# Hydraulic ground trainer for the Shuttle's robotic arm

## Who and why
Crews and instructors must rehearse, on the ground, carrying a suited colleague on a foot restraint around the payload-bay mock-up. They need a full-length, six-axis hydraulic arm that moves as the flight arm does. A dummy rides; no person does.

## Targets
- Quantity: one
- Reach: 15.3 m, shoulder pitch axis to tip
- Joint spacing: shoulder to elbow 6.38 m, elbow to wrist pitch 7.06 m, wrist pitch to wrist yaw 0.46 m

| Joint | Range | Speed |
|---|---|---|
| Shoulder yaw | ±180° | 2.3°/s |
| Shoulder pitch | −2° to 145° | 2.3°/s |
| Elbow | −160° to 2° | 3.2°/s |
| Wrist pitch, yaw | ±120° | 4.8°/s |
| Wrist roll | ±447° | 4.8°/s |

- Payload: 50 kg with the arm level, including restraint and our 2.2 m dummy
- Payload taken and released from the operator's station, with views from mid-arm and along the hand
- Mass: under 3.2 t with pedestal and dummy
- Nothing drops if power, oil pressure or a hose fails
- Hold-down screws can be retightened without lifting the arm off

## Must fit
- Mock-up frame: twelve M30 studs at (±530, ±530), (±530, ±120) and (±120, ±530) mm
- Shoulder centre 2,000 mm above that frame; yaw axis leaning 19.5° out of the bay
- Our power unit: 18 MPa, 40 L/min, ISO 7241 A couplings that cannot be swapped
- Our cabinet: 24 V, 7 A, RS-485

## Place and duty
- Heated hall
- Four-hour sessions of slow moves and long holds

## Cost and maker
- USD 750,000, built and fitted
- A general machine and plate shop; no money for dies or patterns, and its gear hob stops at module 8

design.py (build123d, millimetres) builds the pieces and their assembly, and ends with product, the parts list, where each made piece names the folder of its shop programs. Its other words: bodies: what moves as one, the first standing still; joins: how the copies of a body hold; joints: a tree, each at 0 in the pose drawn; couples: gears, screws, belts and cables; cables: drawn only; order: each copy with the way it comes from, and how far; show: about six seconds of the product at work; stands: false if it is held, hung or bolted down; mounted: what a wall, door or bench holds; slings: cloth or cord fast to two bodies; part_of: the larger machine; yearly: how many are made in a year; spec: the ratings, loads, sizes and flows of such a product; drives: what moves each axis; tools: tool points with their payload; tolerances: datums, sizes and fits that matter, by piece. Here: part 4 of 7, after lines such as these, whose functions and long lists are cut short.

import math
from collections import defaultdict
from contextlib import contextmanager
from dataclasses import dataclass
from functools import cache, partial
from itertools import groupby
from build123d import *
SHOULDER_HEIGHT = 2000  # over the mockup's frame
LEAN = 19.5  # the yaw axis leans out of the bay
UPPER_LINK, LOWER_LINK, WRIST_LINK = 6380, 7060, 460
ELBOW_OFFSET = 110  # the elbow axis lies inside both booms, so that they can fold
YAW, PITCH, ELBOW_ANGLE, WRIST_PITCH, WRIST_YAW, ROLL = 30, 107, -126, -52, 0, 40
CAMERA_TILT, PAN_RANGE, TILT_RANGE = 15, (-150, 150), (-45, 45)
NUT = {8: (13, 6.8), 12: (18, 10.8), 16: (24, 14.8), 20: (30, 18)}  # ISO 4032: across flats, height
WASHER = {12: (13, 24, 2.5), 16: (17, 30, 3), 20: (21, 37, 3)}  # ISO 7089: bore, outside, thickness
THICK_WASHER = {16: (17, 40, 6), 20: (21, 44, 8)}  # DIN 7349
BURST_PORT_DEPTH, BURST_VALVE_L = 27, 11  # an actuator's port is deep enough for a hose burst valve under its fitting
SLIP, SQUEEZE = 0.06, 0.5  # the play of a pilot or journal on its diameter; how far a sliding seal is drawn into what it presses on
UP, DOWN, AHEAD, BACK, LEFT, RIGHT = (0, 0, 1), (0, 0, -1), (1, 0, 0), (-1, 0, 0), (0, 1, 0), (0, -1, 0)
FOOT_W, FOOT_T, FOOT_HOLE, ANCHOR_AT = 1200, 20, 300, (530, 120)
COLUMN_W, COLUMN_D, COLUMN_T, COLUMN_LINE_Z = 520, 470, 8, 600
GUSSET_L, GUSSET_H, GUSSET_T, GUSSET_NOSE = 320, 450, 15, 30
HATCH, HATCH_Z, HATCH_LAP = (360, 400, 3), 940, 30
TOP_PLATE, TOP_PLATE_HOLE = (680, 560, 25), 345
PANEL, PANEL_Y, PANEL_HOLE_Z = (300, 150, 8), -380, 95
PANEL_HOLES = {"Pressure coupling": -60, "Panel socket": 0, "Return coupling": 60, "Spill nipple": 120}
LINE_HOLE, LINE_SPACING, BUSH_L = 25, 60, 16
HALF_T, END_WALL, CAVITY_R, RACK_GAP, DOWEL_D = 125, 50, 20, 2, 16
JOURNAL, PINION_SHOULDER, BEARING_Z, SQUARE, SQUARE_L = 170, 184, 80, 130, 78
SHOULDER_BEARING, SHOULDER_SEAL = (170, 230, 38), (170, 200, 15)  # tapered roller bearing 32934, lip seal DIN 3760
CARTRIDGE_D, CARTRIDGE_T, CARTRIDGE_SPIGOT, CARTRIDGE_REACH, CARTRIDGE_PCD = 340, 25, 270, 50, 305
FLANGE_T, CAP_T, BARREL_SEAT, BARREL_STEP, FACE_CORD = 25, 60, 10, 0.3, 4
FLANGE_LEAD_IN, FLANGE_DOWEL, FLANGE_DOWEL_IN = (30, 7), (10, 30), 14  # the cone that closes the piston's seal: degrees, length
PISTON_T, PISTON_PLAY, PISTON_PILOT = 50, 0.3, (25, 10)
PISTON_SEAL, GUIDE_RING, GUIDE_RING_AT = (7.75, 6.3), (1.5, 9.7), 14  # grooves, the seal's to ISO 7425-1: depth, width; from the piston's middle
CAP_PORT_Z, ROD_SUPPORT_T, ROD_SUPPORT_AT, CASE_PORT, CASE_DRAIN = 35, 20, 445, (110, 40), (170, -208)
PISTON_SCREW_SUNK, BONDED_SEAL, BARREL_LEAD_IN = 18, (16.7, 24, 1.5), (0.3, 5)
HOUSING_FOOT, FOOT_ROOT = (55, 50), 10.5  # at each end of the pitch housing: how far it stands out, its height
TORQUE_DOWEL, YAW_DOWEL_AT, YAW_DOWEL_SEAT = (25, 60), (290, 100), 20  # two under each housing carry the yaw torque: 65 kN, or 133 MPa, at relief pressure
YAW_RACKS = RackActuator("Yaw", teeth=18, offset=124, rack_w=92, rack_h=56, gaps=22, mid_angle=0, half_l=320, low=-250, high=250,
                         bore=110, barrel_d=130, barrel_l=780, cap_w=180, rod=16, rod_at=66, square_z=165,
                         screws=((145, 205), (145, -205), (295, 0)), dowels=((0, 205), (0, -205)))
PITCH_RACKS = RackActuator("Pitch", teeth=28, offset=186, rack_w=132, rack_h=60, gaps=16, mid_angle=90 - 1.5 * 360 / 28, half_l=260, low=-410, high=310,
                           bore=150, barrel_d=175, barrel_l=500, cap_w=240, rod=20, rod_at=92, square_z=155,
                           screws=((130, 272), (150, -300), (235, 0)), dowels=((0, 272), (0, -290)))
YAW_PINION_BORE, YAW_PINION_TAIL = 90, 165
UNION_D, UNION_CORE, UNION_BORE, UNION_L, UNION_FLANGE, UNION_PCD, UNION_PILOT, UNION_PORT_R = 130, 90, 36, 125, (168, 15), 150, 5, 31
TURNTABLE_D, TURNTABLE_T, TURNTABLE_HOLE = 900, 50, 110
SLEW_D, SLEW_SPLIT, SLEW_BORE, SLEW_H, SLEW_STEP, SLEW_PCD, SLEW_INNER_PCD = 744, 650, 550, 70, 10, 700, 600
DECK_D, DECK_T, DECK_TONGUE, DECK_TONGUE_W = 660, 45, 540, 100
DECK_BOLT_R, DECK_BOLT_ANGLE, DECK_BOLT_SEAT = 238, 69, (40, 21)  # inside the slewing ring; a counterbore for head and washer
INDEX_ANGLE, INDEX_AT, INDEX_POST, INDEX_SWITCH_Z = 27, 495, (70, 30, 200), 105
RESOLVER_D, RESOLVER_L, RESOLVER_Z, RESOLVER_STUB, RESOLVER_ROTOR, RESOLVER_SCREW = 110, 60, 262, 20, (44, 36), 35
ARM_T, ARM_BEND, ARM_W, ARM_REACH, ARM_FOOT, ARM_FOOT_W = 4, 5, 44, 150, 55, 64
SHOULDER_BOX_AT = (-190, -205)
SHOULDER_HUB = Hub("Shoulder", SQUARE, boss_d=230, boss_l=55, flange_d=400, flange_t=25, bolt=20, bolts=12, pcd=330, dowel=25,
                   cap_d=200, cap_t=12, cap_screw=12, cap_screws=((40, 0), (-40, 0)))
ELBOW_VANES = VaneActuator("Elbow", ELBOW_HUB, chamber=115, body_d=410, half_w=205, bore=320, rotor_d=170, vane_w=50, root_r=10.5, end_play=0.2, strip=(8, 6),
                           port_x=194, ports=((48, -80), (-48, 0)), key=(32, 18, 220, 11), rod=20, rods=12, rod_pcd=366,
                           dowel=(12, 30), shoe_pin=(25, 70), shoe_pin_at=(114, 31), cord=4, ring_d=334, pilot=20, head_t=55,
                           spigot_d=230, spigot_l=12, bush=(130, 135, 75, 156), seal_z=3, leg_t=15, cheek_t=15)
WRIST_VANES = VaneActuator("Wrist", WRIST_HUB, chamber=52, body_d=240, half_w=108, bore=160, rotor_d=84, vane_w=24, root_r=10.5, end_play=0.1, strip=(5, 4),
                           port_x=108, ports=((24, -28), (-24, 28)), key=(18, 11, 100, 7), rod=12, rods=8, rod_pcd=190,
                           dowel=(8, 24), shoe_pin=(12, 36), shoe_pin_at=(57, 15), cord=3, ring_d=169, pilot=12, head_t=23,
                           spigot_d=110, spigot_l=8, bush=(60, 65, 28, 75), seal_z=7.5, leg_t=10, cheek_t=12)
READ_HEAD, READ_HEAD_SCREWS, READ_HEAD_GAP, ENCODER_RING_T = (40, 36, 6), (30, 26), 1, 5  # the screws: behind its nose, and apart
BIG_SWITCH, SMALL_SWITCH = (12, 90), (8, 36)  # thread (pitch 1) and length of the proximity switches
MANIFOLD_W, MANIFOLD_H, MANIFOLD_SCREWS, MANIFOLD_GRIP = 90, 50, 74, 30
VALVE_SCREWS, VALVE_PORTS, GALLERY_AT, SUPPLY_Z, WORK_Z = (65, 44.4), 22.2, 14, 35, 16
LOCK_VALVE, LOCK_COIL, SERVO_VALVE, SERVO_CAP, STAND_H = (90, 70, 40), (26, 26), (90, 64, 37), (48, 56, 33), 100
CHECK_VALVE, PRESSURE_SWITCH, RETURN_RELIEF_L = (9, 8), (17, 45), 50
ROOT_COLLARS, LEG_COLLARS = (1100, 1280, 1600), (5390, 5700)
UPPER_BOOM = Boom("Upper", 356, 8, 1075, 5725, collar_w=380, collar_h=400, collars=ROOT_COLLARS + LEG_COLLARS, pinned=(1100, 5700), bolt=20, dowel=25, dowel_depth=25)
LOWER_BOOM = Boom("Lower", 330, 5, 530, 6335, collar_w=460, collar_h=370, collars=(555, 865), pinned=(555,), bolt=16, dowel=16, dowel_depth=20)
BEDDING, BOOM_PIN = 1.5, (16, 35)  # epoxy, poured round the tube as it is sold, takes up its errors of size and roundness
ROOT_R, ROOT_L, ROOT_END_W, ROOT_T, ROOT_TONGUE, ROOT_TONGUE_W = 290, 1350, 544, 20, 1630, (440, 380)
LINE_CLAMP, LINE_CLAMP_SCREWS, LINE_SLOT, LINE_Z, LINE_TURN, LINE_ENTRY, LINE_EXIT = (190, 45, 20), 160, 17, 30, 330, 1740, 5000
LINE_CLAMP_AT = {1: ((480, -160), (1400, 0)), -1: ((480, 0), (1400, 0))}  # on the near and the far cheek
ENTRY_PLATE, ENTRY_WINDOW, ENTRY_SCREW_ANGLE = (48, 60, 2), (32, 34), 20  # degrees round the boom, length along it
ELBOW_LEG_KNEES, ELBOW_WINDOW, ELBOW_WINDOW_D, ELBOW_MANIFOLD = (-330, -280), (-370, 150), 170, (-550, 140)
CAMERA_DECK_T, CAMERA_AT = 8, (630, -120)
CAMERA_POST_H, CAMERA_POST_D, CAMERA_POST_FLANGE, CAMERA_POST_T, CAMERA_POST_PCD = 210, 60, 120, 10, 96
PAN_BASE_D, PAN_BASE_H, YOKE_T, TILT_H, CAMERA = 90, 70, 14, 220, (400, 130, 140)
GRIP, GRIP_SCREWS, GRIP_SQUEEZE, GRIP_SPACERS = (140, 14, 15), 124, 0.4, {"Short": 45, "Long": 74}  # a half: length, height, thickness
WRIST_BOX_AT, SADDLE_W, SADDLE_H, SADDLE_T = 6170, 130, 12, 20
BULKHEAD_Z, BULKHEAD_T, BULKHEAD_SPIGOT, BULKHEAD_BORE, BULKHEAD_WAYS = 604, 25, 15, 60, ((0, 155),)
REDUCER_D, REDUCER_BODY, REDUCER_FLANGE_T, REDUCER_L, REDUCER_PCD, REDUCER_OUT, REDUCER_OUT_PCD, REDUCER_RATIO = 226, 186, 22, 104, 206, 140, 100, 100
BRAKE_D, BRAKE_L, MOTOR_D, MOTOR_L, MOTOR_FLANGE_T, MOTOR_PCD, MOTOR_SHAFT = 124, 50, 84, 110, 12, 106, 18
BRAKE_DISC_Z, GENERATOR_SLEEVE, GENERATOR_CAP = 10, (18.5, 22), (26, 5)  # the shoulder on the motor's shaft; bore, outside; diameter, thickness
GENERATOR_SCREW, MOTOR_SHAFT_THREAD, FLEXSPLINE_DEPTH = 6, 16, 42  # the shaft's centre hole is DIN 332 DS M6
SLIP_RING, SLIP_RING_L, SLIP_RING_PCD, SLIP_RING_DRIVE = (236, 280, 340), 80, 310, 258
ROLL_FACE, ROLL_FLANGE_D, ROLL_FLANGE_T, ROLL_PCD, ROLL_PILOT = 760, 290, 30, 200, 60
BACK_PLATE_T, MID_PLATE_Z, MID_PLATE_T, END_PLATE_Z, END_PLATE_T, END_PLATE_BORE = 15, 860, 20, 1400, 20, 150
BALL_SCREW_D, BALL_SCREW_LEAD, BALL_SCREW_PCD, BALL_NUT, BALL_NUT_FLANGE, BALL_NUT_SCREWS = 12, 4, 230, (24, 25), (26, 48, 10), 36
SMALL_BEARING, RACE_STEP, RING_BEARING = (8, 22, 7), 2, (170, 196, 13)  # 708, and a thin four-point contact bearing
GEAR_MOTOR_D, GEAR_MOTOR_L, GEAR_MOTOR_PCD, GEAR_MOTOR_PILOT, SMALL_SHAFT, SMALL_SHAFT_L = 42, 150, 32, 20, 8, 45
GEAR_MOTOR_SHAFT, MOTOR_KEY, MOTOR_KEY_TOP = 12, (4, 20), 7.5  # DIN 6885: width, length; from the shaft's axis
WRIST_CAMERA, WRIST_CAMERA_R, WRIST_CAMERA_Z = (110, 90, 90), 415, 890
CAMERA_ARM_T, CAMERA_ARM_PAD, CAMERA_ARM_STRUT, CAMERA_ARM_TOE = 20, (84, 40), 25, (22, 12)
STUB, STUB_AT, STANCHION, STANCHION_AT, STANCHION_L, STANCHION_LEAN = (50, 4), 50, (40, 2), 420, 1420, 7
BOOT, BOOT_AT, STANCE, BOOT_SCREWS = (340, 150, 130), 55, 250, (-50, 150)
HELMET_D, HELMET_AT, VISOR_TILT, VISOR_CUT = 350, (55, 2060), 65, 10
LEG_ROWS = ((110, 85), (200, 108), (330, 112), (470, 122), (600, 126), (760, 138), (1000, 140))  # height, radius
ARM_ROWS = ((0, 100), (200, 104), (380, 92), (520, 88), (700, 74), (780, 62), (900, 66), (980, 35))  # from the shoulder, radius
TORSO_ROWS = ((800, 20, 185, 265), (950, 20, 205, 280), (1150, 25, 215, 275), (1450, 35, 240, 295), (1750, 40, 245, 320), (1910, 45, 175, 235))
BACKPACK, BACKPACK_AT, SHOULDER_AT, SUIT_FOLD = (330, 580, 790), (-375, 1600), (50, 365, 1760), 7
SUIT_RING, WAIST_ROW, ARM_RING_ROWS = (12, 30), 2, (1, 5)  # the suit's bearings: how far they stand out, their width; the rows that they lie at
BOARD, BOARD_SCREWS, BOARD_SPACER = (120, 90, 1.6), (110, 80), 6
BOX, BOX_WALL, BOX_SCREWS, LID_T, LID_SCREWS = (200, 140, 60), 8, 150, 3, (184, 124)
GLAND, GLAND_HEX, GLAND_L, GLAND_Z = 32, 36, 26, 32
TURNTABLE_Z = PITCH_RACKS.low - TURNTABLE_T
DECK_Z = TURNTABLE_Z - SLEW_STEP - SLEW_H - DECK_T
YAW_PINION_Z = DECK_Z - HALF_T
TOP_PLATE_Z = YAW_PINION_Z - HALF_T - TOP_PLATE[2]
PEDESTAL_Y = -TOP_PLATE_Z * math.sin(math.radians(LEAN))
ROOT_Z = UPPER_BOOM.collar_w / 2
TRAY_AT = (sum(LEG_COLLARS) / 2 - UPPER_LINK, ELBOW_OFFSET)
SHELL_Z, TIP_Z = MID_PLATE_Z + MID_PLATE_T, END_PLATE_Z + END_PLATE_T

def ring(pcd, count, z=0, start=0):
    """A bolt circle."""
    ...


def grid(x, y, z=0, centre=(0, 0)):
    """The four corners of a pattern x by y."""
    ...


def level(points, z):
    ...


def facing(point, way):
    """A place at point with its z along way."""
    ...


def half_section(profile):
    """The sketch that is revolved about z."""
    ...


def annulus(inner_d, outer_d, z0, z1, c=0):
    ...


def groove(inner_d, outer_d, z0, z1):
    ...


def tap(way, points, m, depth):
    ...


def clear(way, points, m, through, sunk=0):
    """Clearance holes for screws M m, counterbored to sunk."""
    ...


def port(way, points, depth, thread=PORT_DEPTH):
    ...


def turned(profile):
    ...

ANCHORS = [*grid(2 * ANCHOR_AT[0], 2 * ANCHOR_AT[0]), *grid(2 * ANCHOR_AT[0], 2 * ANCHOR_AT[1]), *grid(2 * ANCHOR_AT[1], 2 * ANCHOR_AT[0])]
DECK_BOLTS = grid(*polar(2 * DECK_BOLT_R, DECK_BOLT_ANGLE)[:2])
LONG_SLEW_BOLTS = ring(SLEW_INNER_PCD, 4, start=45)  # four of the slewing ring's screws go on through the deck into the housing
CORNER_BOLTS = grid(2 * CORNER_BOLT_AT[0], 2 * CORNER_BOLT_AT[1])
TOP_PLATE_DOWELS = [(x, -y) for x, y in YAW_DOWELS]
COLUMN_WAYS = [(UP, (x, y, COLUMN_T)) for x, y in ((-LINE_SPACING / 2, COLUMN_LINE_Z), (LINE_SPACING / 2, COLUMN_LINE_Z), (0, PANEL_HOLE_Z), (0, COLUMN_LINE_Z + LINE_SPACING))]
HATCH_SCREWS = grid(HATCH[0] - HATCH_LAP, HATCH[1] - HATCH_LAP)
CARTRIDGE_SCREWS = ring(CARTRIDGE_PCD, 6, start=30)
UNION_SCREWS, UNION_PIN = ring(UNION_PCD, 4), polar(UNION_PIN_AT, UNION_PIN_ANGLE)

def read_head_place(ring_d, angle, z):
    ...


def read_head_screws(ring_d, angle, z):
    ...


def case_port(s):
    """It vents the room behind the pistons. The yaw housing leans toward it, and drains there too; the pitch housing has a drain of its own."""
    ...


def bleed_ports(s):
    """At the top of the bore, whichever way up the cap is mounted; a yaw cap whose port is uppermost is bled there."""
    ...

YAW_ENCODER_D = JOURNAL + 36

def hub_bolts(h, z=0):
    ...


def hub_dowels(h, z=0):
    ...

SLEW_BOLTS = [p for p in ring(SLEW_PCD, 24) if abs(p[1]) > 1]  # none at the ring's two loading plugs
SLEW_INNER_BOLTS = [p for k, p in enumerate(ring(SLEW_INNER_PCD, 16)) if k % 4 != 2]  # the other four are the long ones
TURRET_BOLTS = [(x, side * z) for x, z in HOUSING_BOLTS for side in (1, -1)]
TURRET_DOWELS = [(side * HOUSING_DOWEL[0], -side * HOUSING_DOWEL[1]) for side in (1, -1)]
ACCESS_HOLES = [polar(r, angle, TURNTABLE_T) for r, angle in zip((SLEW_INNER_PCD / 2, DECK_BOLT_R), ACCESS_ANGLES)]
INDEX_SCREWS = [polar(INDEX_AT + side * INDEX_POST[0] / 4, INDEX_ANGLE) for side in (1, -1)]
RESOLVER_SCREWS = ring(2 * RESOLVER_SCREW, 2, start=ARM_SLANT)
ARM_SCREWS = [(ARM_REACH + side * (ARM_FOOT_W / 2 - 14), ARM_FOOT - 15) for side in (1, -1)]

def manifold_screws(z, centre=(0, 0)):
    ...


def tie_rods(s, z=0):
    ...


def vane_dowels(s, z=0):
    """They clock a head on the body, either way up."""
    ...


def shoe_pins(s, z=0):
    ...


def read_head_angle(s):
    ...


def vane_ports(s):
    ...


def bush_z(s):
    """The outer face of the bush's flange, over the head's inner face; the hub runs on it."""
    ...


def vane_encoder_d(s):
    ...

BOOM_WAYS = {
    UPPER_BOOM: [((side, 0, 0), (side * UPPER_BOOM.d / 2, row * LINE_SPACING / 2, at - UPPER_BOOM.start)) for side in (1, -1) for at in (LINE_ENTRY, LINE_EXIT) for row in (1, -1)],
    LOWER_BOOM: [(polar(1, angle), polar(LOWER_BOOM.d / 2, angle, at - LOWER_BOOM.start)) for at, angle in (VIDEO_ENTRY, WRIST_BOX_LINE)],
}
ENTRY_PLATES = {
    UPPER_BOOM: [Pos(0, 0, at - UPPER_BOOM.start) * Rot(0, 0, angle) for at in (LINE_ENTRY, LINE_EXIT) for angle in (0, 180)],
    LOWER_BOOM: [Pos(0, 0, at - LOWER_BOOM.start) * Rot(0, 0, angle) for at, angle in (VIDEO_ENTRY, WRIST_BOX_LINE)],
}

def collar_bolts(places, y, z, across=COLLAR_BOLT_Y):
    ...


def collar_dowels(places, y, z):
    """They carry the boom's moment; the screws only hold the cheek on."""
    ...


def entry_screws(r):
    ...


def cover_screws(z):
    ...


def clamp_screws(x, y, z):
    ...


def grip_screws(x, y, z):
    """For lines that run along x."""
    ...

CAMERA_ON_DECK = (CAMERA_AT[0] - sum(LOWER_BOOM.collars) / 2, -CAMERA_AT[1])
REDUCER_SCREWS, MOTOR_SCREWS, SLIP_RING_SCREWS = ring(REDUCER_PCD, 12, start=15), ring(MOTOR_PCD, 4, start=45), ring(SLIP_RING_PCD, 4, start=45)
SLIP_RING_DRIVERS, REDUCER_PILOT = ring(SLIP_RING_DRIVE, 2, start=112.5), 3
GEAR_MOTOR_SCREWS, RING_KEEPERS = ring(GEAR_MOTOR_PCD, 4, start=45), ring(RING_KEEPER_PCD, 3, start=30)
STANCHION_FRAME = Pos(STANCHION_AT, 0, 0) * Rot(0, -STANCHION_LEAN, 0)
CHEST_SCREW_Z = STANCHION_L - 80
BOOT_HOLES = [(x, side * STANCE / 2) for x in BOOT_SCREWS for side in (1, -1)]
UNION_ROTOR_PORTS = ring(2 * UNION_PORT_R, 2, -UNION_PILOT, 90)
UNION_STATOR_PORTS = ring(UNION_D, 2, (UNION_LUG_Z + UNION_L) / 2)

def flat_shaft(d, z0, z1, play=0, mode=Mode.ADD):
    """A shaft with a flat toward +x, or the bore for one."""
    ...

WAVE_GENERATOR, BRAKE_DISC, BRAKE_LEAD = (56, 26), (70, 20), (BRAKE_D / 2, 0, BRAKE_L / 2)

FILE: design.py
@cache
def make_reducer_housing():
    with BuildPart() as housing:
        revolve(half_section([(WAVE_GENERATOR[0] / 2, -REDUCER_PILOT), (REDUCER_OUT / 2, -REDUCER_PILOT, 0.5), (REDUCER_OUT / 2, 0), (REDUCER_D / 2, 0, 1),
                              (REDUCER_D / 2, REDUCER_FLANGE_T, 1), (REDUCER_BODY / 2, REDUCER_FLANGE_T), (REDUCER_BODY / 2, REDUCER_L - 10, 1),
                              (REDUCER_OUT / 2, REDUCER_L - 10), (REDUCER_OUT / 2, REDUCER_FLANGE_T / 2), (WAVE_GENERATOR[0] / 2, REDUCER_FLANGE_T / 2)]), Axis.Z)
        clear(UP, level(REDUCER_SCREWS, REDUCER_FLANGE_T), 10, REDUCER_FLANGE_T)
    return housing.part


@cache
def make_reducer_output():
    with BuildPart() as output:
        revolve(half_section(annulus(0, REDUCER_OUT, REDUCER_FLANGE_T / 2, REDUCER_L, 0.5)), Axis.Z)
        groove(0, WAVE_GENERATOR[0], 0, FLEXSPLINE_DEPTH)
        tap(UP, ring(REDUCER_OUT_PCD, 8, REDUCER_L), 16, 26)
    return output.part


@cache
def make_wave_generator():
    with BuildPart() as generator:
        revolve(half_section(annulus(0, WAVE_GENERATOR[0], 0, WAVE_GENERATOR[1])), Axis.Z)
        flat_shaft(MOTOR_SHAFT, 0, WAVE_GENERATOR[1], mode=Mode.SUBTRACT)
    return generator.part


@cache
def make_brake_housing():
    """z = 0 takes the motor; the spigot at its other end centres it in the bulkhead."""
    inner, (disc_d, disc_t) = MOTOR_SHAFT / 2 + 3, BRAKE_DISC
    with BuildPart() as housing:
        revolve(half_section([(disc_d / 2, 0), (BRAKE_D / 2, 0, 1), (BRAKE_D / 2, BRAKE_L, 1), (BULKHEAD_BORE / 2 - 0.03, BRAKE_L), (BULKHEAD_BORE / 2 - 0.03, BRAKE_L + 5, 0.5),
                              (inner, BRAKE_L + 5), (inner, BRAKE_DISC_Z + disc_t), (disc_d / 2, BRAKE_DISC_Z + disc_t)]), Axis.Z)
        clear(UP, level(MOTOR_SCREWS, BRAKE_L), 8, BRAKE_L)
    return housing.part


@cache
def make_brake_disc():
    with BuildPart() as disc:
        revolve(half_section(annulus(0, BRAKE_DISC[0], BRAKE_DISC_Z, BRAKE_DISC_Z + BRAKE_DISC[1])), Axis.Z)
        flat_shaft(MOTOR_SHAFT, 0, BRAKE_L, mode=Mode.SUBTRACT)
    return disc.part


MOTOR_PORTS = [(GALLERY_AT, 0, -MOTOR_L), (-GALLERY_AT, 0, -MOTOR_L), (0, 26, -MOTOR_L)]  # two work ports, and the case's drain
MOTOR_SHAFT_END = (0, 0, BRAKE_L + BULKHEAD_T + WAVE_GENERATOR[1] - 2)


@cache
def make_roll_motor():
    """Its flange's face is z = 0."""
    with BuildPart() as case:
        revolve(half_section([(0, -MOTOR_L), (MOTOR_D / 2, -MOTOR_L, 4), (MOTOR_D / 2, -MOTOR_FLANGE_T), (BRAKE_D / 2, -MOTOR_FLANGE_T, 1), (BRAKE_D / 2, 0, 1),
                              (BRAKE_DISC[0] / 2 - 0.03, 0), (BRAKE_DISC[0] / 2 - 0.03, 5, 0.5), (MOTOR_SHAFT / 2, 5), (MOTOR_SHAFT / 2, -50), (0, -50)]), Axis.Z)
        clear(UP, MOTOR_SCREWS, 8, MOTOR_FLANGE_T)
        port(DOWN, MOTOR_PORTS, 25)
    return case.part


@cache
def make_roll_motor_shaft():
    """The brake's hub and the wave generator slide on by hand, and its flat drives them."""
    with BuildPart() as shaft:
        revolve(half_section(annulus(0, MOTOR_SHAFT, -50, BRAKE_DISC_Z)), Axis.Z)
        flat_shaft(MOTOR_SHAFT, BRAKE_DISC_Z, MOTOR_SHAFT_END[2], play=-SLIP / 4)
        tap(UP, [MOTOR_SHAFT_END], GENERATOR_SCREW, MOTOR_SHAFT_THREAD)
    return shaft.part


SLIP_RING_RISE = ROLL_FACE - ROLL_FLANGE_T - BULKHEAD_Z - BULKHEAD_T


@cache
def make_slip_ring_stator():
    with BuildPart() as stator:
        revolve(half_section(annulus(*SLIP_RING[1:], 0, SLIP_RING_L, 1)), Axis.Z)
        tap(DOWN, SLIP_RING_SCREWS, 5, 14)
    return stator.part


@cache
def make_slip_ring_rotor():
    with BuildPart() as rotor:
        revolve(half_section(annulus(*SLIP_RING[:2], SLIP_RING_RISE - SLIP_RING_L, SLIP_RING_RISE, 1)), Axis.Z)
        tap(UP, level(SLIP_RING_DRIVERS, SLIP_RING_RISE), 5, 14)
    return rotor.part


# ======================================================================== Bought: drives of the end effector
@cache
def make_gear_motor():
    """Its face is z = 0."""
    with BuildPart() as case:
        revolve(half_section([(0, -GEAR_MOTOR_L), (GEAR_MOTOR_D / 2, -GEAR_MOTOR_L, 2), (GEAR_MOTOR_D / 2, 0), (GEAR_MOTOR_PILOT / 2, 0), (GEAR_MOTOR_PILOT / 2, 3, 0.3),
                              (GEAR_MOTOR_SHAFT / 2, 3), (GEAR_MOTOR_SHAFT / 2, -20), (0, -20)]), Axis.Z)
        tap(UP, GEAR_MOTOR_SCREWS, 4, 12)
    return case.part


@cache
def make_gear_motor_shaft():
    with BuildPart() as shaft:
        revolve(half_section(annulus(0, GEAR_MOTOR_SHAFT, -20, SMALL_SHAFT_L, 0.3)), Axis.Z)
        with Locations((0, 0, SMALL_SHAFT_L - 2)):
            Box(MOTOR_KEY_TOP, *MOTOR_KEY, align=(Align.MIN, Align.CENTER, Align.MAX))
    return shaft.part


def raceway():
    """Of a ball screw's bearing, from its outer ring's thick face."""
    middle, width = sum(SMALL_BEARING[:2]) / 4, SMALL_BEARING[2]
    return [(middle - RACE_STEP / 2, 0), (middle - RACE_STEP / 2, width / 2), (middle + RACE_STEP / 2, width / 2), (middle + RACE_STEP / 2, width)]


@cache
def make_screw_bearing_ring(d):
    """The inner ring if d is the bore, the outer if it is the outside."""
    return turned([(d / 2, 0), *raceway(), (d / 2, SMALL_BEARING[2])])


@cache
def make_ball_screw():
    """From the mid plate's front, z = 0; its driven end points back."""
    length = END_PLATE_Z - SHELL_Z
    with BuildPart() as screw:
        revolve(half_section([(0, -18), (SMALL_SHAFT / 2, -18), (SMALL_SHAFT / 2, 0), (BALL_SCREW_D / 2, 0), (BALL_SCREW_D / 2, length), (SMALL_SHAFT / 2, length),
                              (SMALL_SHAFT / 2, length + SMALL_BEARING[2], 0.5), (0, length + SMALL_BEARING[2])]), Axis.Z)
        flat_shaft(SMALL_SHAFT, -SMALL_SHAFT_L, -18)
    return screw.part


@cache
def make_ball_nut():
    """Its flange bears on z = 0."""
    with BuildPart() as nut:
        with BuildSketch():
            SlotOverall(BALL_NUT_FLANGE[1], BALL_NUT_FLANGE[0], rotation=90)
        extrude(amount=-BALL_NUT_FLANGE[2])
        revolve(half_section(annulus(0, BALL_NUT[0], 0, BALL_NUT[1] - BALL_NUT_FLANGE[2])), Axis.Z)
        groove(0, BALL_SCREW_D, -BALL_NUT[1], BALL_NUT[1])
        clear(UP, [(0, side * BALL_NUT_SCREWS / 2, 0) for side in (1, -1)], 4, BALL_NUT_FLANGE[2])
    return nut.part


# ======================================================================== Bought: the dummy, standing on z = 0 and facing +x
def sleeve(rows):
    """A limb of the suit along z, with a fold between each two rows."""
    line = [(rows[0][1], 0, rows[0][0])]
    for (z0, r0), (z1, r1) in zip(rows, rows[1:]):
        line += [((r0 + r1) / 2 + SUIT_FOLD, 0, (z0 + z1) / 2), (r1, 0, z1)]
    bulges = [Edge.make_three_point_arc(*line[k:k + 3]) for k in range(0, len(line) - 1, 2)]
    ends = Wire.make_polygon([line[-1], (0, 0, rows[-1][0]), (0, 0, rows[0][0]), line[0]], close=False)
    return Solid.revolve(Face(Wire(bulges + ends.edges())), 360, Axis.Z)


VISOR = Pos(HELMET_AT[0], 0, HELMET_AT[1]) * Rot(0, VISOR_TILT, 0)
CHEST_SEAT = STANCHION_FRAME * Pos(-STANCHION[0] / 2, 0, CHEST_SCREW_Z)


@cache
def make_suit_dummy():
    with BuildPart() as suit:
        for z, x, deep, wide in TORSO_ROWS:
            with BuildSketch(Plane.XY.offset(z)), Locations((x, 0)):
                RectangleRounded(2 * deep, 2 * wide, 0.8 * deep)
        loft()
        z, x, deep, wide = TORSO_ROWS[WAIST_ROW]
        with BuildSketch(Plane.XY.offset(z)), Locations((x, 0)):
            RectangleRounded(2 * (deep + SUIT_RING[0]), 2 * (wide + SUIT_RING[0]), 0.8 * deep + SUIT_RING[0])
        extrude(amount=SUIT_RING[1] / 2, both=True)
        with BuildPart() as pack:
            with Locations((BACKPACK_AT[0] + 20, 0, BACKPACK_AT[1])):
                Box(*BACKPACK)
            fillet(pack.edges(), 55)
        with BuildPart() as boots:
            with Locations([(BOOT_AT, side * STANCE / 2, BOOT[2] / 2) for side in (1, -1)]):
                Box(*BOOT)
            fillet(boots.edges().filter_by(Axis.Z) + boots.edges().group_by(Axis.Z)[-1], 50)
        for side in (1, -1):
            shoulder = Pos(SHOULDER_AT[0], side * SHOULDER_AT[1], SHOULDER_AT[2])
            add(Pos(0, side * (STANCE / 2 + 20), 0) * sleeve(LEG_ROWS))
            add(shoulder * Rot(0, 180, 0) * sleeve(ARM_ROWS))
            for down, r in (ARM_ROWS[k] for k in ARM_RING_ROWS):
                with Locations(shoulder * Pos(0, 0, -down)):
                    Cylinder(r + SUIT_RING[0], SUIT_RING[1])
            with Locations(shoulder):
                Sphere(ARM_ROWS[0][1] + 12)
        with Locations(VISOR):
            Sphere(HELMET_D / 2)
            with Locations((0, 0, VISOR_CUT)):
                Cylinder(HELMET_D / 2, HELMET_D / 2, align=(Align.CENTER, Align.CENTER, Align.MIN), mode=Mode.SUBTRACT)
        with Locations(STANCHION_FRAME * Pos(STANCHION[0] / 2, 0, 0)):
            Box(2 * STANCHION[0], STANCHION[0] + 2, STANCHION_L + 2, align=(Align.CENTER, Align.CENTER, Align.MIN), mode=Mode.SUBTRACT)
        tap(DOWN, level(BOOT_HOLES, 0), 10, 25)
        tap(tuple(Plane(CHEST_SEAT).x_dir), [CHEST_SEAT.position], 8, 25)
    return suit.part


@cache
def make_visor():
    with BuildPart() as visor:
        Sphere(HELMET_D / 2)
        split(bisect_by=Plane.XY.offset(VISOR_CUT))
    return visor.part


# ======================================================================== Frames: z is the joint's axis, x runs along the link
PEDESTAL = Pos(0, PEDESTAL_Y, 0)
BASE = Pos(0, 0, SHOULDER_HEIGHT) * Rot(LEAN, 0, 0)
YAW_GEARBOX = BASE * Pos(0, 0, YAW_PINION_Z) * Rot(0, 0, 180)
TURRET = BASE * Rot(0, 0, YAW)
SHOULDER = TURRET * Rot(90, 0, 0)
UPPER = SHOULDER * Rot(0, 0, PITCH)
ELBOW = UPPER * Pos(UPPER_LINK, -ELBOW_OFFSET)
LOWER = ELBOW * Rot(0, 0, ELBOW_ANGLE)
NECK = LOWER * Pos(LOWER_LINK, ELBOW_OFFSET)
WRIST = NECK * Rot(0, 0, WRIST_PITCH)
YAW_AXIS = WRIST * Pos(WRIST_LINK, 0) * Rot(-90, 0, 0)
HAND = YAW_AXIS * Rot(0, 0, WRIST_YAW)
TOOL = HAND * Rot(0, 90, 0) * Rot(0, 0, 180)
EFFECTOR = TOOL * Rot(0, 0, ROLL)
CAMERA_DECK = LOWER * Pos(sum(LOWER_BOOM.collars) / 2, ELBOW_OFFSET + LOWER_BOOM.collar_h / 2) * Rot(-90, 0, 0)
CAMERA_POST = CAMERA_DECK * Pos(*CAMERA_ON_DECK, CAMERA_DECK_T)
PAN = CAMERA_POST * Pos(0, 0, CAMERA_POST_H)
TILT = PAN * Pos(0, 0, TILT_H) * Rot(0, -CAMERA_TILT, 0)
CAMERA_ARM = EFFECTOR * Location(Plane(origin=(0, CAMERA_ARM_T / 2, 0), x_dir=UP, z_dir=RIGHT))
SMALL_CAMERA = CAMERA_ARM * Pos(WRIST_CAMERA_Z, WRIST_CAMERA_R, -WRIST_CAMERA[2] / 2) * Rot(180, 0, 0)
SHOULDER_BOX = TURRET * Pos(*SHOULDER_BOX_AT, PITCH_RACKS.low)
WRIST_BOX = LOWER * Pos(WRIST_BOX_AT, ELBOW_OFFSET + LOWER_BOOM.d / 2 + SADDLE_H) * Rot(-90, 0, 0)
OVER, ALONG, HALF_TURN = Rot(180, 0, 0), Rot(0, 90, 0), Rot(0, 0, 180)  # turned over about x; z laid along x; turned about z
BOTH_SIDES = (Location(), OVER)


def spot(frame, *point):
    return [round(v, 3) for v in (frame * Pos(*point)).position]


def aim(frame, way=UP):
    return [round(v, 6) for v in ((frame * Pos(way)).position - frame.position).normalized()]


def up(z):
    return Pos(0, 0, z)


# ======================================================================== The order of assembly
PLACES, BODIES, STANDARD, JOINS, STEPS = defaultdict(list), defaultdict(list), {}, [], [[]]


def copy_of(piece, body, place):
    PLACES[piece].append(place)
    BODIES[body].append(f"{piece}-{len(PLACES[piece])}")
    return BODIES[body][-1]


def put(piece, body, places, way=UP, travel=60, join=None):
    """Copies come in from way, which is in the piece's own frame. join: (kind, the copies that each is joined to)."""
    ways, copies = defaultdict(list), []
    for place in places if isinstance(places, list) else [places]:
        copies.append(copy_of(piece, body, place))
        ways[tuple(aim(place, way))].append(copies[-1])
    STEPS[-1] += [{"put": together, "from": list(way), "travel": travel} for way, together in ways.items()]
    JOINS.extend([copy, other, join[0]] for copy in copies for other in (join[1:] if join else ()))
    return copies if isinstance(places, list) else copies[0]


def put_unit(place, *parts, way=UP, travel=60):
    """The parts (piece, body[, its shift]) of one bought unit."""
    copies = [copy_of(piece, body, place * shift[0] if shift else place) for piece, body, *shift in parts]
    STEPS[-1].append({"put": copies, "from": aim(place, way), "travel": travel})
    return copies


@contextmanager
def from_outside(frame, reach):
    """Something stands over what is put in here: each copy comes in sideways, toward the z axis of frame, before it goes down."""
    STEPS.append([])
    yield
    for step in STEPS.pop():
        for copy in step["put"]:
            piece, number = copy.rsplit("-", 1)
            x, y, _ = (frame.inverse() * PLACES[piece][int(number) - 1]).position
            moves = (step["from"], step["travel"]), (aim(frame, (x, y, 0)), reach)
            STEPS[-1].append({"put": [copy], "path": [[round(v * length, 3) for v in way] for way, length in moves]})


@contextmanager
def aside(name, frame, way, travel):
    """What is put in here is built on the bench, and then brought in as one."""
    STEPS.append([])
    yield
    steps = STEPS.pop()
    name += f" ({sum(map(len, PLACES.values()))})"
    STEPS[-1] += [{"group": name, "steps": steps}, {"put": ["@" + name], "from": aim(frame, way), "travel": travel}]


def standard(name, norm, size):
    STANDARD[f"{name} {size}"] = {"bought": f"{norm} {size}"}
    return f"{name} {size}"


def screws(m, length, body, frame, points, way=UP, kind=("Screw", "ISO4762"), travel=0):
    """Screws whose heads bear at points, on a face that looks along way; way None: on a round face. All go in with threadlocker."""
    return put(standard(*kind, f"M{m}x{length}"), body, [frame * facing(p, way or (p[0], p[1], 0)) for p in points], travel=travel or length + 3)


BUTTON, SET_SCREW, HEX_BOLT = ("Button screw", "ISO7380"), ("Set screw", "ISO4026"), ("Hexagon bolt", "ISO4017")


def nuts(m, body, frame, points):
    put(standard("Nut", "ISO4032", f"M{m}"), body, [frame * Pos(p) for p in points], travel=NUT[m][1] + 8)


def switches(piece, size, body, places, nut_z):
    put(piece, body, places, travel=nut_z + 5)
    put(standard("Lock nut", "ISO4035", f"M{size[0]}x1"), body, [place * up(nut_z) for place in places], travel=size[1] - nut_z + 5)


def o_ring(bore, cord, body, place, way=UP, travel=10):
    put(standard("O-ring", "ORING", f"{bore:.0f}x{cord}"), body, place, way, travel)


def in_place(piece, body, place, how="opened"):
    """A seal that is stretched or folded into its groove, or resin that is poured."""
    STEPS[-1].append({"put": [copy_of(piece, body, place)], "in_place": how})
    return BODIES[body][-1]

def washers(m, body, frame, points, way=UP, travel=10):
    """Gives the points at which a head or nut then bears."""
    put(standard("Washer", "ISO7089", f"M{m}"), body, [frame * facing(p, way) for p in points], travel=travel)
    return [tuple(Vector(p) + Vector(way) * WASHER[m][2]) for p in points]


def burst_valve(size, body, mouth):
    """It goes into an actuator's port before the fitting, and is tightened against the end of the port's thread."""
    put(f"{size} burst valve", body, mouth * up(BURST_VALVE_L - BURST_PORT_DEPTH), travel=BURST_PORT_DEPTH + 3)


def dowels(d, length, body, frame, points, into, way=UP, hard=False):
    """All are pressed in with retaining compound."""
    piece = f"Hard dowel {d}x{length}" if hard else standard("Dowel", "ISO2338", f"{d}x{length}")
    return put(piece, body, [frame * Pos(p) for p in points], way, length, join=("press", into))


def bearing(name, place, shaft, housing, way=UP, travel=120):
    """shaft and housing: (body, copy)."""
    inner, outer = put_unit(place, (f"{name} inner ring", shaft[0]), (f"{name} outer ring", housing[0]), way=way, travel=travel)
    JOINS.extend([ring, seat[1], "press"] for ring, seat in ((inner, shaft), (outer, housing)) if seat[1])
    return inner, outer


def read_head(body, frame, ring_d, angle, z):
    put("Read head", body, frame * read_head_place(ring_d, angle, z), travel=10)
    screws(3, 10, body, frame, read_head_screws(ring_d, angle, z + READ_HEAD[2] - 3))


def bushes(body, frame, mouths, into):
    put("Line bush", body, [frame * facing(p, way) for way, p in mouths], travel=BUSH_L + 5, join=("press", into))


def grip(g, body, frame, spacers):
    """frame: on a plate's face, with the lines along x."""
    rise, (_, height, t) = GRIP_SPACERS.get(spacers, 0), GRIP
    if spacers:
        put(f"{spacers} grip spacer", body, [frame * Pos(p) for p in grip_screws(0, 0, 0)], travel=10)
    middle = frame * up(rise + height) * Rot(90, 90, 0)
    put(f"{g.name} grip", body, middle * OVER * up(-t / 2), RIGHT, 10)
    put(f"{g.name} grip", body, middle * up(-t / 2), LEFT, 10)
    screws(6, 5 * ((rise + 2 * height + 12) // 5), body, frame, grip_screws(0, 0, rise + 2 * height))


def board(body, frame):
    put("Board spacer", body, [frame * Pos(p) for p in grid(*BOARD_SCREWS)], travel=60)
    put("Joint board", body, frame * up(BOARD_SPACER), travel=60)
    screws(3, 12, body, frame, grid(*BOARD_SCREWS, BOARD_SPACER + BOARD[2]))


def junction_box(body, frame, screw_l):
    put("Junction box", body, frame, travel=20)
    screws(5, screw_l, body, frame, [(side * BOX_SCREWS / 2, 0, BOX_WALL) for side in (1, -1)])
    put("Box gland", body, [frame * Rot(0, 0, angle) * Pos(BOX[0] / 2, 0, GLAND_Z) * Rot(90, 90, 0) for angle in (0, 180)], travel=15)
    board(body, frame * up(BOX_WALL))
    put("Box lid", body, frame * up(BOX[2]), travel=10)
    screws(4, 12, body, frame, grid(*LID_SCREWS, BOX[2] + LID_T), kind=BUTTON)


# A manifold's ports: pressure and return at its +y and -y ends, A and B at its +x and -x ends.
PORTS = {f"{line}{sign}": place for sign, end in (("+", 1), ("-", -1)) for side, supply, work in ((1, "P", "B"), (-1, "T", "A"))
         for line, place in ((supply, Pos(side * GALLERY_AT, end * MANIFOLD_W / 2, SUPPLY_Z) * Rot(-end * 90, 0, 0) * Rot(0, 0, -end * 90)),
                             (work, Pos(end * MANIFOLD_W / 2, side * GALLERY_AT, WORK_Z) * Rot(0, end * 90, 0) * Rot(0, 0, 90 + end * 90)))}
PRESSURE_GAUGE, RETURN_GAUGE = (Pos(side * MANIFOLD_W / 2, 0, SUPPLY_Z) * Rot(0, side * 90, 0) for side in (1, -1))
SERVO_Z = MANIFOLD_H + LOCK_VALVE[2]


def valve_stack(body, frame, hoses, elbows="", valve="Servo valve", screw_l=40, relief=False):
    """Hose ends and elbows (which point up) go into the ports named; the other ports are plugged. The switch reads the pressure ahead of the check valve."""
    with aside("manifold", frame, UP, 40):
        put("Manifold", body, frame)
        for name, place in PORTS.items():
            put("Hose end" if name in hoses.split() else "Hose elbow" if name in elbows.split() else "Port plug", body, frame * place, travel=15)
        put("Pressure switch", body, frame * PRESSURE_GAUGE, travel=15)
        put("Return relief" if relief else "Port plug", body, frame * RETURN_GAUGE, travel=15)
        if relief:
            put("Hose end", body, frame * RETURN_GAUGE * up(RETURN_RELIEF_L), travel=15)
    screws(6, screw_l, body, frame, manifold_screws(MANIFOLD_GRIP))
    put("Check valve", body, frame * Pos(VALVE_PORTS / 2, 0, MANIFOLD_H), travel=15)
    put("Lock valve", body, frame * up(MANIFOLD_H), travel=20)
    put(valve, body, frame * up(SERVO_Z), travel=20)
    screws(8, 90, body, frame, grid(*VALVE_SCREWS, SERVO_Z + SERVO_VALVE[2]))


def cheek_with_hub(h, body, frame, cheek, cheek_place, cheek_t, ring_piece=None):
    """frame: the inner end of the hub's boss, z outward. The bolts go in from inside."""
    plate = put(cheek, body, cheek_place)
    hub_copy = put(f"{h.name} hub", body, frame, travel=h.boss_l + 5)
    dowels(h.dowel, cheek_t + h.flange_t, body, frame, hub_dowels(h, h.boss_l - cheek_t), hub_copy)
    screws(h.bolt, 5 * math.ceil((cheek_t + h.flange_t) / 5), body, frame, hub_bolts(h, h.boss_l - cheek_t), DOWN)
    if ring_piece:
        put(ring_piece, body, frame * up(ENCODER_RING_Z[h.name]), DOWN, 20, join=("glue", hub_copy))
    return plate


def shaft_end(h, body, frame, screw_l):
    top = frame * up(h.boss_l + h.flange_t)
    cap = put(f"{h.name} shaft cap", body, top, travel=15)
    screws(h.cap_screw, screw_l, body, top, level(h.cap_screws, h.cap_t))
    return cap


ENCODER_RING_Z = {s.name: s.leg_t - s.spigot_l + 0.5 for s in (ELBOW_VANES, WRIST_VANES)}


# ---- Pedestal
def fit_pedestal():
    foot = put("Foot plate", "base", PEDESTAL)
    floor, standing = PEDESTAL * up(FOOT_T), Rot(90, 0, 0)
    sides = put("Column side", "base", [floor * Pos((side * (COLUMN_W - COLUMN_T) - COLUMN_T) / 2, 0) * Location(Plane.YZ) for side in (1, -1)], LEFT, join=("weld", foot))
    front = put("Column front", "base", COLUMN_FRONT, join=("weld", foot, *sides))
    back = put("Column back", "base", COLUMN_BACK, join=("weld", foot, *sides))
    for side, plate in zip((1, -1), sides):
        gussets = [floor * Pos(side * (COLUMN_W - GUSSET_T * across) / 2, end * (COLUMN_D - GUSSET_T * (not across)) / 2) * Rot(0, 0, 90 * end if across else 90 - 90 * side)
                   for across in (False, True) for end in (1, -1)]
        put("Gusset", "base", [place * standing * up(-GUSSET_T / 2) for place in gussets], AHEAD, 20, join=("weld", foot, plate))
    top = put("Top plate", "base", BASE * up(TOP_PLATE_Z), join=("weld", *sides, front, back))
    put("Panel", "base", PANEL_FRAME, LEFT, join=("weld", foot))
    dowels(*TORQUE_DOWEL, "base", BASE, level(TOP_PLATE_DOWELS, TOP_PLATE_Z + TOP_PLATE[2] - YAW_DOWEL_SEAT), top, hard=True)
    bushes("base", COLUMN_FRONT, COLUMN_WAYS, front)
    put("Anchor bolt", "base", [PEDESTAL * Pos(p) for p in level(ANCHORS, FOOT_T)], travel=FOOT_T + 5)
    for piece, x in PANEL_HOLES.items():
        put(piece, "base", PANEL_FRAME * Pos(x, PANEL_HOLE_Z, PANEL[2]), travel=40)


PANEL_FRAME = PEDESTAL * Pos(0, PANEL_Y, FOOT_T) * Rot(90, 0, 0)
COLUMN_FRONT, COLUMN_BACK = (PEDESTAL * Rot(0, 0, angle) * Pos(0, COLUMN_T - COLUMN_D / 2, FOOT_T) * Rot(90, 0, 0) for angle in (0, 180))


# ---- Rack actuators
def rack_body(s, k):
    return f"{s.name.lower()} rack {k + 1}"


def rack_place(s, frame, angle, k):
    return frame * Rot(0, 0, 180 * k) * Pos(-s.pitch_r * math.radians(angle - s.mid_angle), s.offset) * Rot(90, 0, 0)


def cylinder_place(s, frame, k, end):
    """At the housing's end, z outward; the ports of the cylinders that turn the joint forward face +z."""
    return frame * Rot(0, 0, 180 * k) * Pos(end * s.half_l, s.offset) * Rot(0, end * 90, 0) * HALF_TURN


def cap_port(s):
    """The elbow on a cylinder's cap; its hose leaves toward the housing."""
    return Pos(s.cap_w / 2, 0, s.cap_z + CAP_PORT_Z) * ALONG


def fit_gearbox(s, frame, angle, fixed, moving):
    sides = frame * Rot(0, 180, 0), frame
    first = put(f"{s.name} housing half", fixed, sides[0])
    dowels(DOWEL_D, 50, fixed, frame, level(s.dowels, -25), first)
    put(f"{s.name} rack pad", fixed, [frame * Rot(0, 0, a) * Pos(0, s.offset + s.rack_h / 2 + 0.05) * Rot(-90, 0, 0) for a in (0, 180)], RIGHT, 2 * s.depth)
    for k in (0, 1):
        put(f"{s.name} rack", rack_body(s, k), rack_place(s, frame, angle, k), LEFT, 2 * s.depth)
    shaft = put(f"{s.name} pinion", moving, frame * Rot(0, 0, angle), travel=320)
    second = put(f"{s.name} housing half", fixed, sides[1], travel=250)
    for side, half in zip(sides, (first, second)):
        for end in (1, -1):
            face = side * Pos(end * s.half_l, 0, s.cap_w / 2 - FLANGE_DOWEL_IN) * Rot(0, end * 90, 0)
            dowels(*FLANGE_DOWEL, fixed, face, ring(2 * s.offset, 2, -FLANGE_DOWEL[1] / 2, 90), half)
    for side, plug in zip(sides, ("Port plug", "Breather")):
        screws(16, 140, fixed, side, level(s.screws, HALF_T - 17))
        put(plug, fixed, side * facing(case_port(s), LEFT), travel=15)
        if s is PITCH_RACKS:
            put("Port plug", fixed, side * Pos(*CASE_DRAIN, HALF_T), travel=15)
    for side in sides:
        put("Shoulder bearing inner ring", moving, side * up(BEARING_Z), travel=170, join=("press", shaft))  # the pinion's other end stands on the anvil
        put("Cartridge shim", fixed, side * up(HALF_T), travel=130)
        with aside("cartridge", side, UP, 170):
            cartridge = put("Bearing cartridge", fixed, side * up(HALF_T))
            put("Lip seal", fixed, side * up(HALF_T + CARTRIDGE_T - 5 - SHOULDER_SEAL[2]), DOWN, 80, join=("press", cartridge))
            put("Shoulder bearing outer ring", fixed, side * up(BEARING_Z), DOWN, CARTRIDGE_REACH, join=("press", cartridge))
        screws(10, 45, fixed, side, level(CARTRIDGE_SCREWS, HALF_T + CARTRIDGE_T))
    return shaft


def fit_cylinders(s, frame, angle, fixed):
    rods = grid(2 * s.rod_at, 2 * s.rod_at)
    for k, end in ((0, 1), (0, -1), (1, 1), (1, -1)):
        place, rack_end = cylinder_place(s, frame, k, end), rack_place(s, frame, angle, k) * Pos(end * s.rack_l / 2, 0) * Rot(0, end * 90, 0)
        with aside("piston", rack_end, UP, 20):
            put(f"{s.name} piston", rack_body(s, k), rack_end)
            in_place(f"{s.name} piston seal", rack_body(s, k), rack_end)
            for side in (1, -1):
                in_place(f"{s.name} guide ring", rack_body(s, k), rack_end * up(PISTON_T / 2 + side * GUIDE_RING_AT))
        put("Bonded seal", rack_body(s, k), rack_end * up(PISTON_T - PISTON_SCREW_SUNK), travel=PISTON_SCREW_SUNK + 5)
        screws(16, 70, rack_body(s, k), rack_end, [(0, 0, PISTON_T - PISTON_SCREW_SUNK + BONDED_SEAL[2])])
        with aside("barrel", place, UP, s.barrel_l + FLANGE_T):
            put(f"{s.name} barrel flange", fixed, place)
            put(f"{s.name} barrel", fixed, place * up(FLANGE_T - BARREL_SEAT), travel=BARREL_SEAT + 5)
        put(f"{s.name} tie rod", fixed, [place * Pos(p) for p in level(rods, -2 * s.rod)], travel=2 * s.rod + FLANGE_T + 5)
        if s is YAW_RACKS:
            put("Rod support", fixed, place * up(ROD_SUPPORT_AT), travel=s.rod_l - ROD_SUPPORT_AT)
            screws(8, 25, fixed, place, [(-s.cap_w / 2, 0, ROD_SUPPORT_AT + ROD_SUPPORT_T / 2)], BACK, SET_SCREW)
        with aside("cylinder cap", place, UP, CAP_T + 2 * s.rod + 10):
            put(f"{s.name} cylinder cap", fixed, place * up(s.cap_z))
            o_ring(s.seal_d - FACE_CORD, FACE_CORD, fixed, place * up(s.cap_z + BARREL_SEAT + 0.4 * FACE_CORD), DOWN, 20)
            burst_valve("Small" if s is YAW_RACKS else "Large", fixed, place * cap_port(s))
            put("Hose elbow", fixed, place * cap_port(s), travel=15)
        put(f"Thick washer M{s.rod}", fixed, [place * Pos(p) for p in level(rods, s.cap_z + CAP_T)], travel=2 * s.rod + 5)
        nuts(s.rod, fixed, place, level(rods, s.cap_z + CAP_T + THICK_WASHER[s.rod][2]))
        put("Bleed screw", fixed, [place * up(s.cap_z) * Pos(p) for p in bleed_ports(s)], travel=15)


YAW_VALVES, PITCH_VALVES = (frame * Pos(0, s.high) * Rot(-90, 0, 0) for frame, s in ((YAW_GEARBOX, YAW_RACKS), (SHOULDER, PITCH_RACKS)))
INDEX = BASE * Rot(0, 0, INDEX_ANGLE) * Pos(INDEX_AT, 0, DECK_Z + DECK_T)
INDEX_SWITCH = INDEX * Pos(TURNTABLE_D / 2 + 2 - INDEX_AT, 0, INDEX_SWITCH_Z) * ALONG

YAW_UNDERSIDE = YAW_GEARBOX * Rot(0, 180, 0)
UNION = YAW_UNDERSIDE * up(YAW_PINION_TAIL)
UNION_OUTLETS = [UNION * Rot(0, 0, -YAW) * facing(p, DOWN) for p in UNION_ROTOR_PORTS]
UNION_INLETS = [UNION * Location(Plane(origin=p, x_dir=UP, z_dir=(*p[:2], 0))) for p in UNION_STATOR_PORTS]


def fit_union():
    """Oil passes the yaw axis in it; the cables pass through its bore."""
    dowels(12, 70, "base", YAW_UNDERSIDE, level([UNION_PIN], HALF_T + CARTRIDGE_T - 15), "Bearing cartridge-1")
    with aside("rotary union", UNION, UP, 40):
        put_unit(UNION, ("Union stator", "base"), ("Union rotor", "yaw pinion", Rot(0, 0, -YAW)))
        put("Hose end", "yaw pinion", UNION_OUTLETS, travel=15)
    screws(8, 25, "yaw pinion", UNION * Rot(0, 0, -YAW), level(UNION_SCREWS, UNION_FLANGE[1]))
    put("Hose elbow", "base", UNION_INLETS, travel=15)


def fit_yaw_axis():
    s, under = YAW_RACKS, YAW_UNDERSIDE
    with aside("yaw actuator", BASE, UP, 200):
        shaft = fit_gearbox(s, YAW_GEARBOX, YAW, "base", "yaw pinion")
        put("Yaw encoder ring", "yaw pinion", under * up(HALF_T + CARTRIDGE_T + 1), travel=20, join=("glue", shaft))
        read_head("base", under, YAW_ENCODER_D, 0, HALF_T + CARTRIDGE_T)
        fit_union()
        fit_cylinders(s, YAW_GEARBOX, YAW, "base")
        valve_stack("base", YAW_VALVES, "A+ A- B+ B- P+ T+", "P- T-", relief=True)
    screws(16, 300, "base", BASE, level(CORNER_BOLTS, TOP_PLATE_Z), DOWN)
    nuts(16, "base", BASE, washers(16, "base", BASE, level(CORNER_BOLTS, DECK_Z), travel=30))
    with aside("deck", BASE, UP, 130):
        put("Deck", "base", BASE * up(DECK_Z))
        put("Index post", "base", INDEX, travel=10)
        screws(10, 60, "base", BASE, level(INDEX_SCREWS, DECK_Z), DOWN)
    screws(20, 300, "base", BASE, washers(20, "base", BASE, level(DECK_BOLTS, DECK_Z + DECK_T - DECK_BOLT_SEAT[1]), travel=DECK_T))
    put_unit(BASE * up(DECK_Z + DECK_T), ("Slewing ring inner", "base"), ("Slewing ring outer", "turret", Rot(0, 0, YAW)), travel=210)
    for length, points in ((140, LONG_SLEW_BOLTS), (90, SLEW_INNER_BOLTS)):
        screws(16, length, "base", BASE, level(points, DECK_Z + DECK_T + SLEW_H - 17))
    hatch = COLUMN_BACK * Pos(0, HATCH_Z, COLUMN_T)
    put("Hatch", "base", hatch, travel=10)
    screws(6, 10, "base", hatch, level(HATCH_SCREWS, HATCH[2]), kind=BUTTON)


def fit_turret():
    h, top = SHOULDER_HUB, PITCH_RACKS.low
    with aside("turret", BASE, UP, 150):
        table = put("Turntable", "turret", TURRET * up(TURNTABLE_Z))
        hub_copy = put("Shoulder hub", "turret", TURRET * up(TURNTABLE_Z - h.boss_l - h.flange_t), DOWN, 10)
        dowels(h.dowel, h.flange_t + ROOT_T, "turret", TURRET, hub_dowels(h, TURNTABLE_Z - h.flange_t), hub_copy, DOWN)
        screws(20, 55, "turret", TURRET, hub_bolts(h, top - 21))
        dowels(*TORQUE_DOWEL, "turret", TURRET, level(TURRET_DOWELS, top - TORQUE_DOWEL[1] / 2), table, hard=True)
        with aside("pitch gearbox", TURRET, UP, TORQUE_DOWEL[1]):
            fit_gearbox(PITCH_RACKS, SHOULDER, PITCH, "turret", "upper arm")
        with from_outside(TURRET, TURNTABLE_D / 2):
            screws(20, 90, "turret", TURRET, washers(20, "turret", TURRET, level(TURRET_BOLTS, top + HOUSING_FOOT[1])), kind=HEX_BOLT)
    screws(20, 65, "turret", TURRET, level(SLEW_BOLTS, top - 21))
    put("Access plug", "turret", [TURRET * Pos(p) for p in level(ACCESS_HOLES, top)], travel=BUSH_L + 5, join=("press", table))
    switches("Index switch", BIG_SWITCH, "base", [INDEX_SWITCH], INDEX_AT + INDEX_POST[0] / 2 - TURNTABLE_D / 2 - 2)
    fit_cylinders(PITCH_RACKS, SHOULDER, PITCH, "turret")
    valve_stack("turret", PITCH_VALVES, "A+ A- B+ B- P+ T+ P- T-")
    junction_box("turret", SHOULDER_BOX, 16)


# ---- Booms
COLLARS = {}


def fit_collars(b, body, frame, places, t, screw_l):
    """The collars at those places along the boom are dowelled and bolted between both cheeks, t thick, while they are still free to find their place."""
    for x in places:
        COLLARS[b, x] = put(f"{b.name} collar", body, frame * Pos(x, 0) * ALONG, LEFT, b.collar_h + 100)
    for side in BOTH_SIDES:
        for x in places:
            dowels(b.dowel, b.dowel_depth + t, body, frame * side, collar_dowels([x], 0, b.collar_w / 2 - b.dowel_depth), COLLARS[b, x])
        screws(b.bolt, screw_l, body, frame * side, washers(b.bolt, body, frame * side, collar_bolts(places, 0, b.collar_w / 2 + t)))


def fit_boom(b, body, frame):
    place = frame * Pos(b.start, 0) * ALONG
    boom = put(f"{b.name} boom", body, place)
    for plate in ENTRY_PLATES[b]:
        put("Entry plate" if b is UPPER_BOOM else "Lower entry plate", body, place * plate, AHEAD, 10)
        screws(6, 10, body, place * plate, entry_screws(b.d / 2 + ENTRY_PLATE[2]), None, BUTTON)
    bushes(body, place, BOOM_WAYS[b], boom)


def grout(b, body, frame, places):
    """The boom floats in these collars, and is turned and slid until the end collar's pins enter it."""
    for x in places:
        seat = frame * Pos(x, 0) * ALONG
        epoxy = in_place(f"{b.name} bedding", body, seat, "poured")
        JOINS.extend([epoxy, other, "glue"] for other in (f"{b.name} boom-1", COLLARS[b, x]))
        for side in (90, -90) if x in b.pinned else ():
            dowels(*BOOM_PIN, body, seat * Rot(side, 0, 0), [(0, 0, b.collar_h / 2 - BOOM_PIN[1])], COLLARS[b, x])


def fit_cover(piece, t, body, frame, screw_l):
    put(piece, body, frame, travel=10)
    screws(6, screw_l, body, frame, cover_screws(t), kind=BUTTON)


def fit_upper_arm():
    h, b = SHOULDER_HUB, UPPER_BOOM
    for side, arm_side, clamps_at in zip(BOTH_SIDES, (Location(), Rot(0, 180, 0)), LINE_CLAMP_AT.values()):
        hub_place, clamps = UPPER * side * up(PITCH_RACKS.square_z), [UPPER * Pos(*p) * side * up(ROOT_Z + ROOT_T) for p in clamps_at]
        with aside("root cheek", hub_place, UP, SQUARE_L + 5):
            cheek_with_hub(h, "upper arm", hub_place, "Root cheek", UPPER * up(-ROOT_Z - ROOT_T if side is OVER else ROOT_Z), ROOT_T)
            for place in clamps:
                put("Line clamp", "upper arm", place * Pos(-LINE_CLAMP[2] / 2, 0) * Rot(90, 90, 0), LEFT, 10)
                screws(8, 60, "upper arm", place, clamp_screws(0, 0, LINE_CLAMP[1]))
        cap = shaft_end(h, "upper arm", hub_place, 35)
        case = SHOULDER * arm_side * up(RESOLVER_Z)
        _, rotor = put_unit(case, ("Resolver case", "turret"), ("Resolver rotor", "upper arm"), travel=40)
        JOINS.append([rotor, cap, "press"])
        put("Resolver arm", "turret", case * up(RESOLVER_L), travel=10)
        screws(5, 12, "turret", case, level(RESOLVER_SCREWS, RESOLVER_L + ARM_T))
        screws(8, 20, "turret", case, [(x, PITCH_RACKS.low + ARM_T, RESOLVER_L + z) for x, z in ARM_SCREWS], LEFT)
    fit_collars(b, "upper arm", UPPER, ROOT_COLLARS, ROOT_T, 60)
    with aside("upper boom", UPPER, AHEAD, ROOT_TONGUE - b.start + 10):
        fit_boom(b, "upper arm", UPPER)
    grout(b, "upper arm", UPPER, ROOT_COLLARS)


# ---- Vane actuators
def vane_mouths(s, frame):
    return [frame * Pos(p) * Rot(0, -90, 0) for p in vane_ports(s)]


def fit_head(s, face, fixed):
    """face: the head's inner face, z outward."""
    with aside("head", face, UP, s.shaft_end - s.chamber + s.shoe_pin[1]):
        head = put(f"{s.name} head", fixed, face)
        put(f"{s.name} bush", fixed, face * up(bush_z(s)), travel=s.bush[2] + 5, join=("press", head))
        for seal in ("shaft", "corner"):
            in_place(f"{s.name} {seal} seal", fixed, face)
        put(f"{s.name} hub seal", fixed, face, DOWN, 10)
        o_ring(s.ring_d - s.cord, s.cord, fixed, face * up(s.pilot + 0.4 * s.cord), DOWN, s.pilot + 10)
        dowels(*s.shoe_pin, fixed, face, shoe_pins(s, -s.shoe_pin[1] / 2), head, DOWN, hard=True)
        dowels(*s.dowel, fixed, face, vane_dowels(s, s.pilot - s.dowel[1] / 2), head, DOWN)


def fit_vanes(s, frame, rotor_frame, fixed, moving):
    """The actuator between its two legs; the leg on +z has the read head."""
    shaft, clear_of_shaft = put(f"{s.name} shaft", moving, rotor_frame), s.shaft_end + s.body_z + 5
    put(f"{s.name} key", moving, [rotor_frame * Rot(0, 0, a) * Pos(s.shaft_d / 2 - s.key[3], 0) for a in (0, 180)], AHEAD, s.key[1], join=("press", shaft))
    with aside("rotor", rotor_frame, UP, clear_of_shaft):
        put(f"{s.name} rotor", moving, rotor_frame)
        put(f"{s.name} vane seal", moving, rotor_frame, AHEAD, s.bore / 2)
    fit_head(s, frame * OVER * up(s.chamber), fixed)
    put(f"{s.name} body", fixed, frame, travel=clear_of_shaft)
    with aside("shoe", frame, UP, clear_of_shaft):
        put(f"{s.name} shoe", fixed, frame)
        in_place(f"{s.name} shoe seal", fixed, frame)
    fit_head(s, frame * up(s.chamber), fixed)
    legs = (frame * up(s.leg_z), frame * up(-s.leg_z - s.leg_t)) if s is ELBOW_VANES else [frame * side * up(s.leg_z) for side in BOTH_SIDES]
    for place, way in zip(legs, (UP, DOWN if s is ELBOW_VANES else UP)):
        put(f"{s.name} leg", fixed, place, way, s.shaft_end - s.leg_z + 5)
    put(f"{s.name} tie rod", fixed, [frame * Pos(p) for p in tie_rods(s, -s.rod_l / 2)], travel=s.rod_l)
    for side in BOTH_SIDES:
        nuts(s.rod, fixed, frame * side, washers(s.rod, fixed, frame * side, tie_rods(s, s.leg_z + s.leg_t), travel=2 * s.rod))
    read_head(fixed, frame, vane_encoder_d(s), read_head_angle(s), s.leg_z + s.leg_t)
    for mouth in vane_mouths(s, frame):
        burst_valve("Large" if s is ELBOW_VANES else "Small", fixed, mouth)
        put("Hose end", fixed, mouth, travel=15)


def fit_cheeks(s, frame, body, cheek, screw_l):
    """Both cheeks of the next link go onto the shaft's squares; the hub on +z has the encoder's ring."""
    for side in BOTH_SIDES:
        hub_place, near = frame * side * up(s.hub_z), side is not OVER
        place = frame * side * up(s.cheek_z) if near or s is WRIST_VANES else frame * up(-s.cheek_z - s.cheek_t)
        with aside(cheek.lower(), hub_place, UP, s.shaft_end - s.hub_z + 5):
            cheek_with_hub(s.hub, body, hub_place, cheek, place, s.cheek_t, f"{s.name} encoder ring" if near else None)
        shaft_end(s.hub, body, hub_place, screw_l)


ELBOW_VALVES = ELBOW * Pos(*ELBOW_MANIFOLD, -ELBOW_VANES.leg_z - ELBOW_VANES.leg_t) * OVER * Rot(0, 0, -90)
ELBOW_BOARD = ELBOW * Pos(*TRAY_AT, ELBOW_VANES.leg_z + ELBOW_VANES.leg_t)
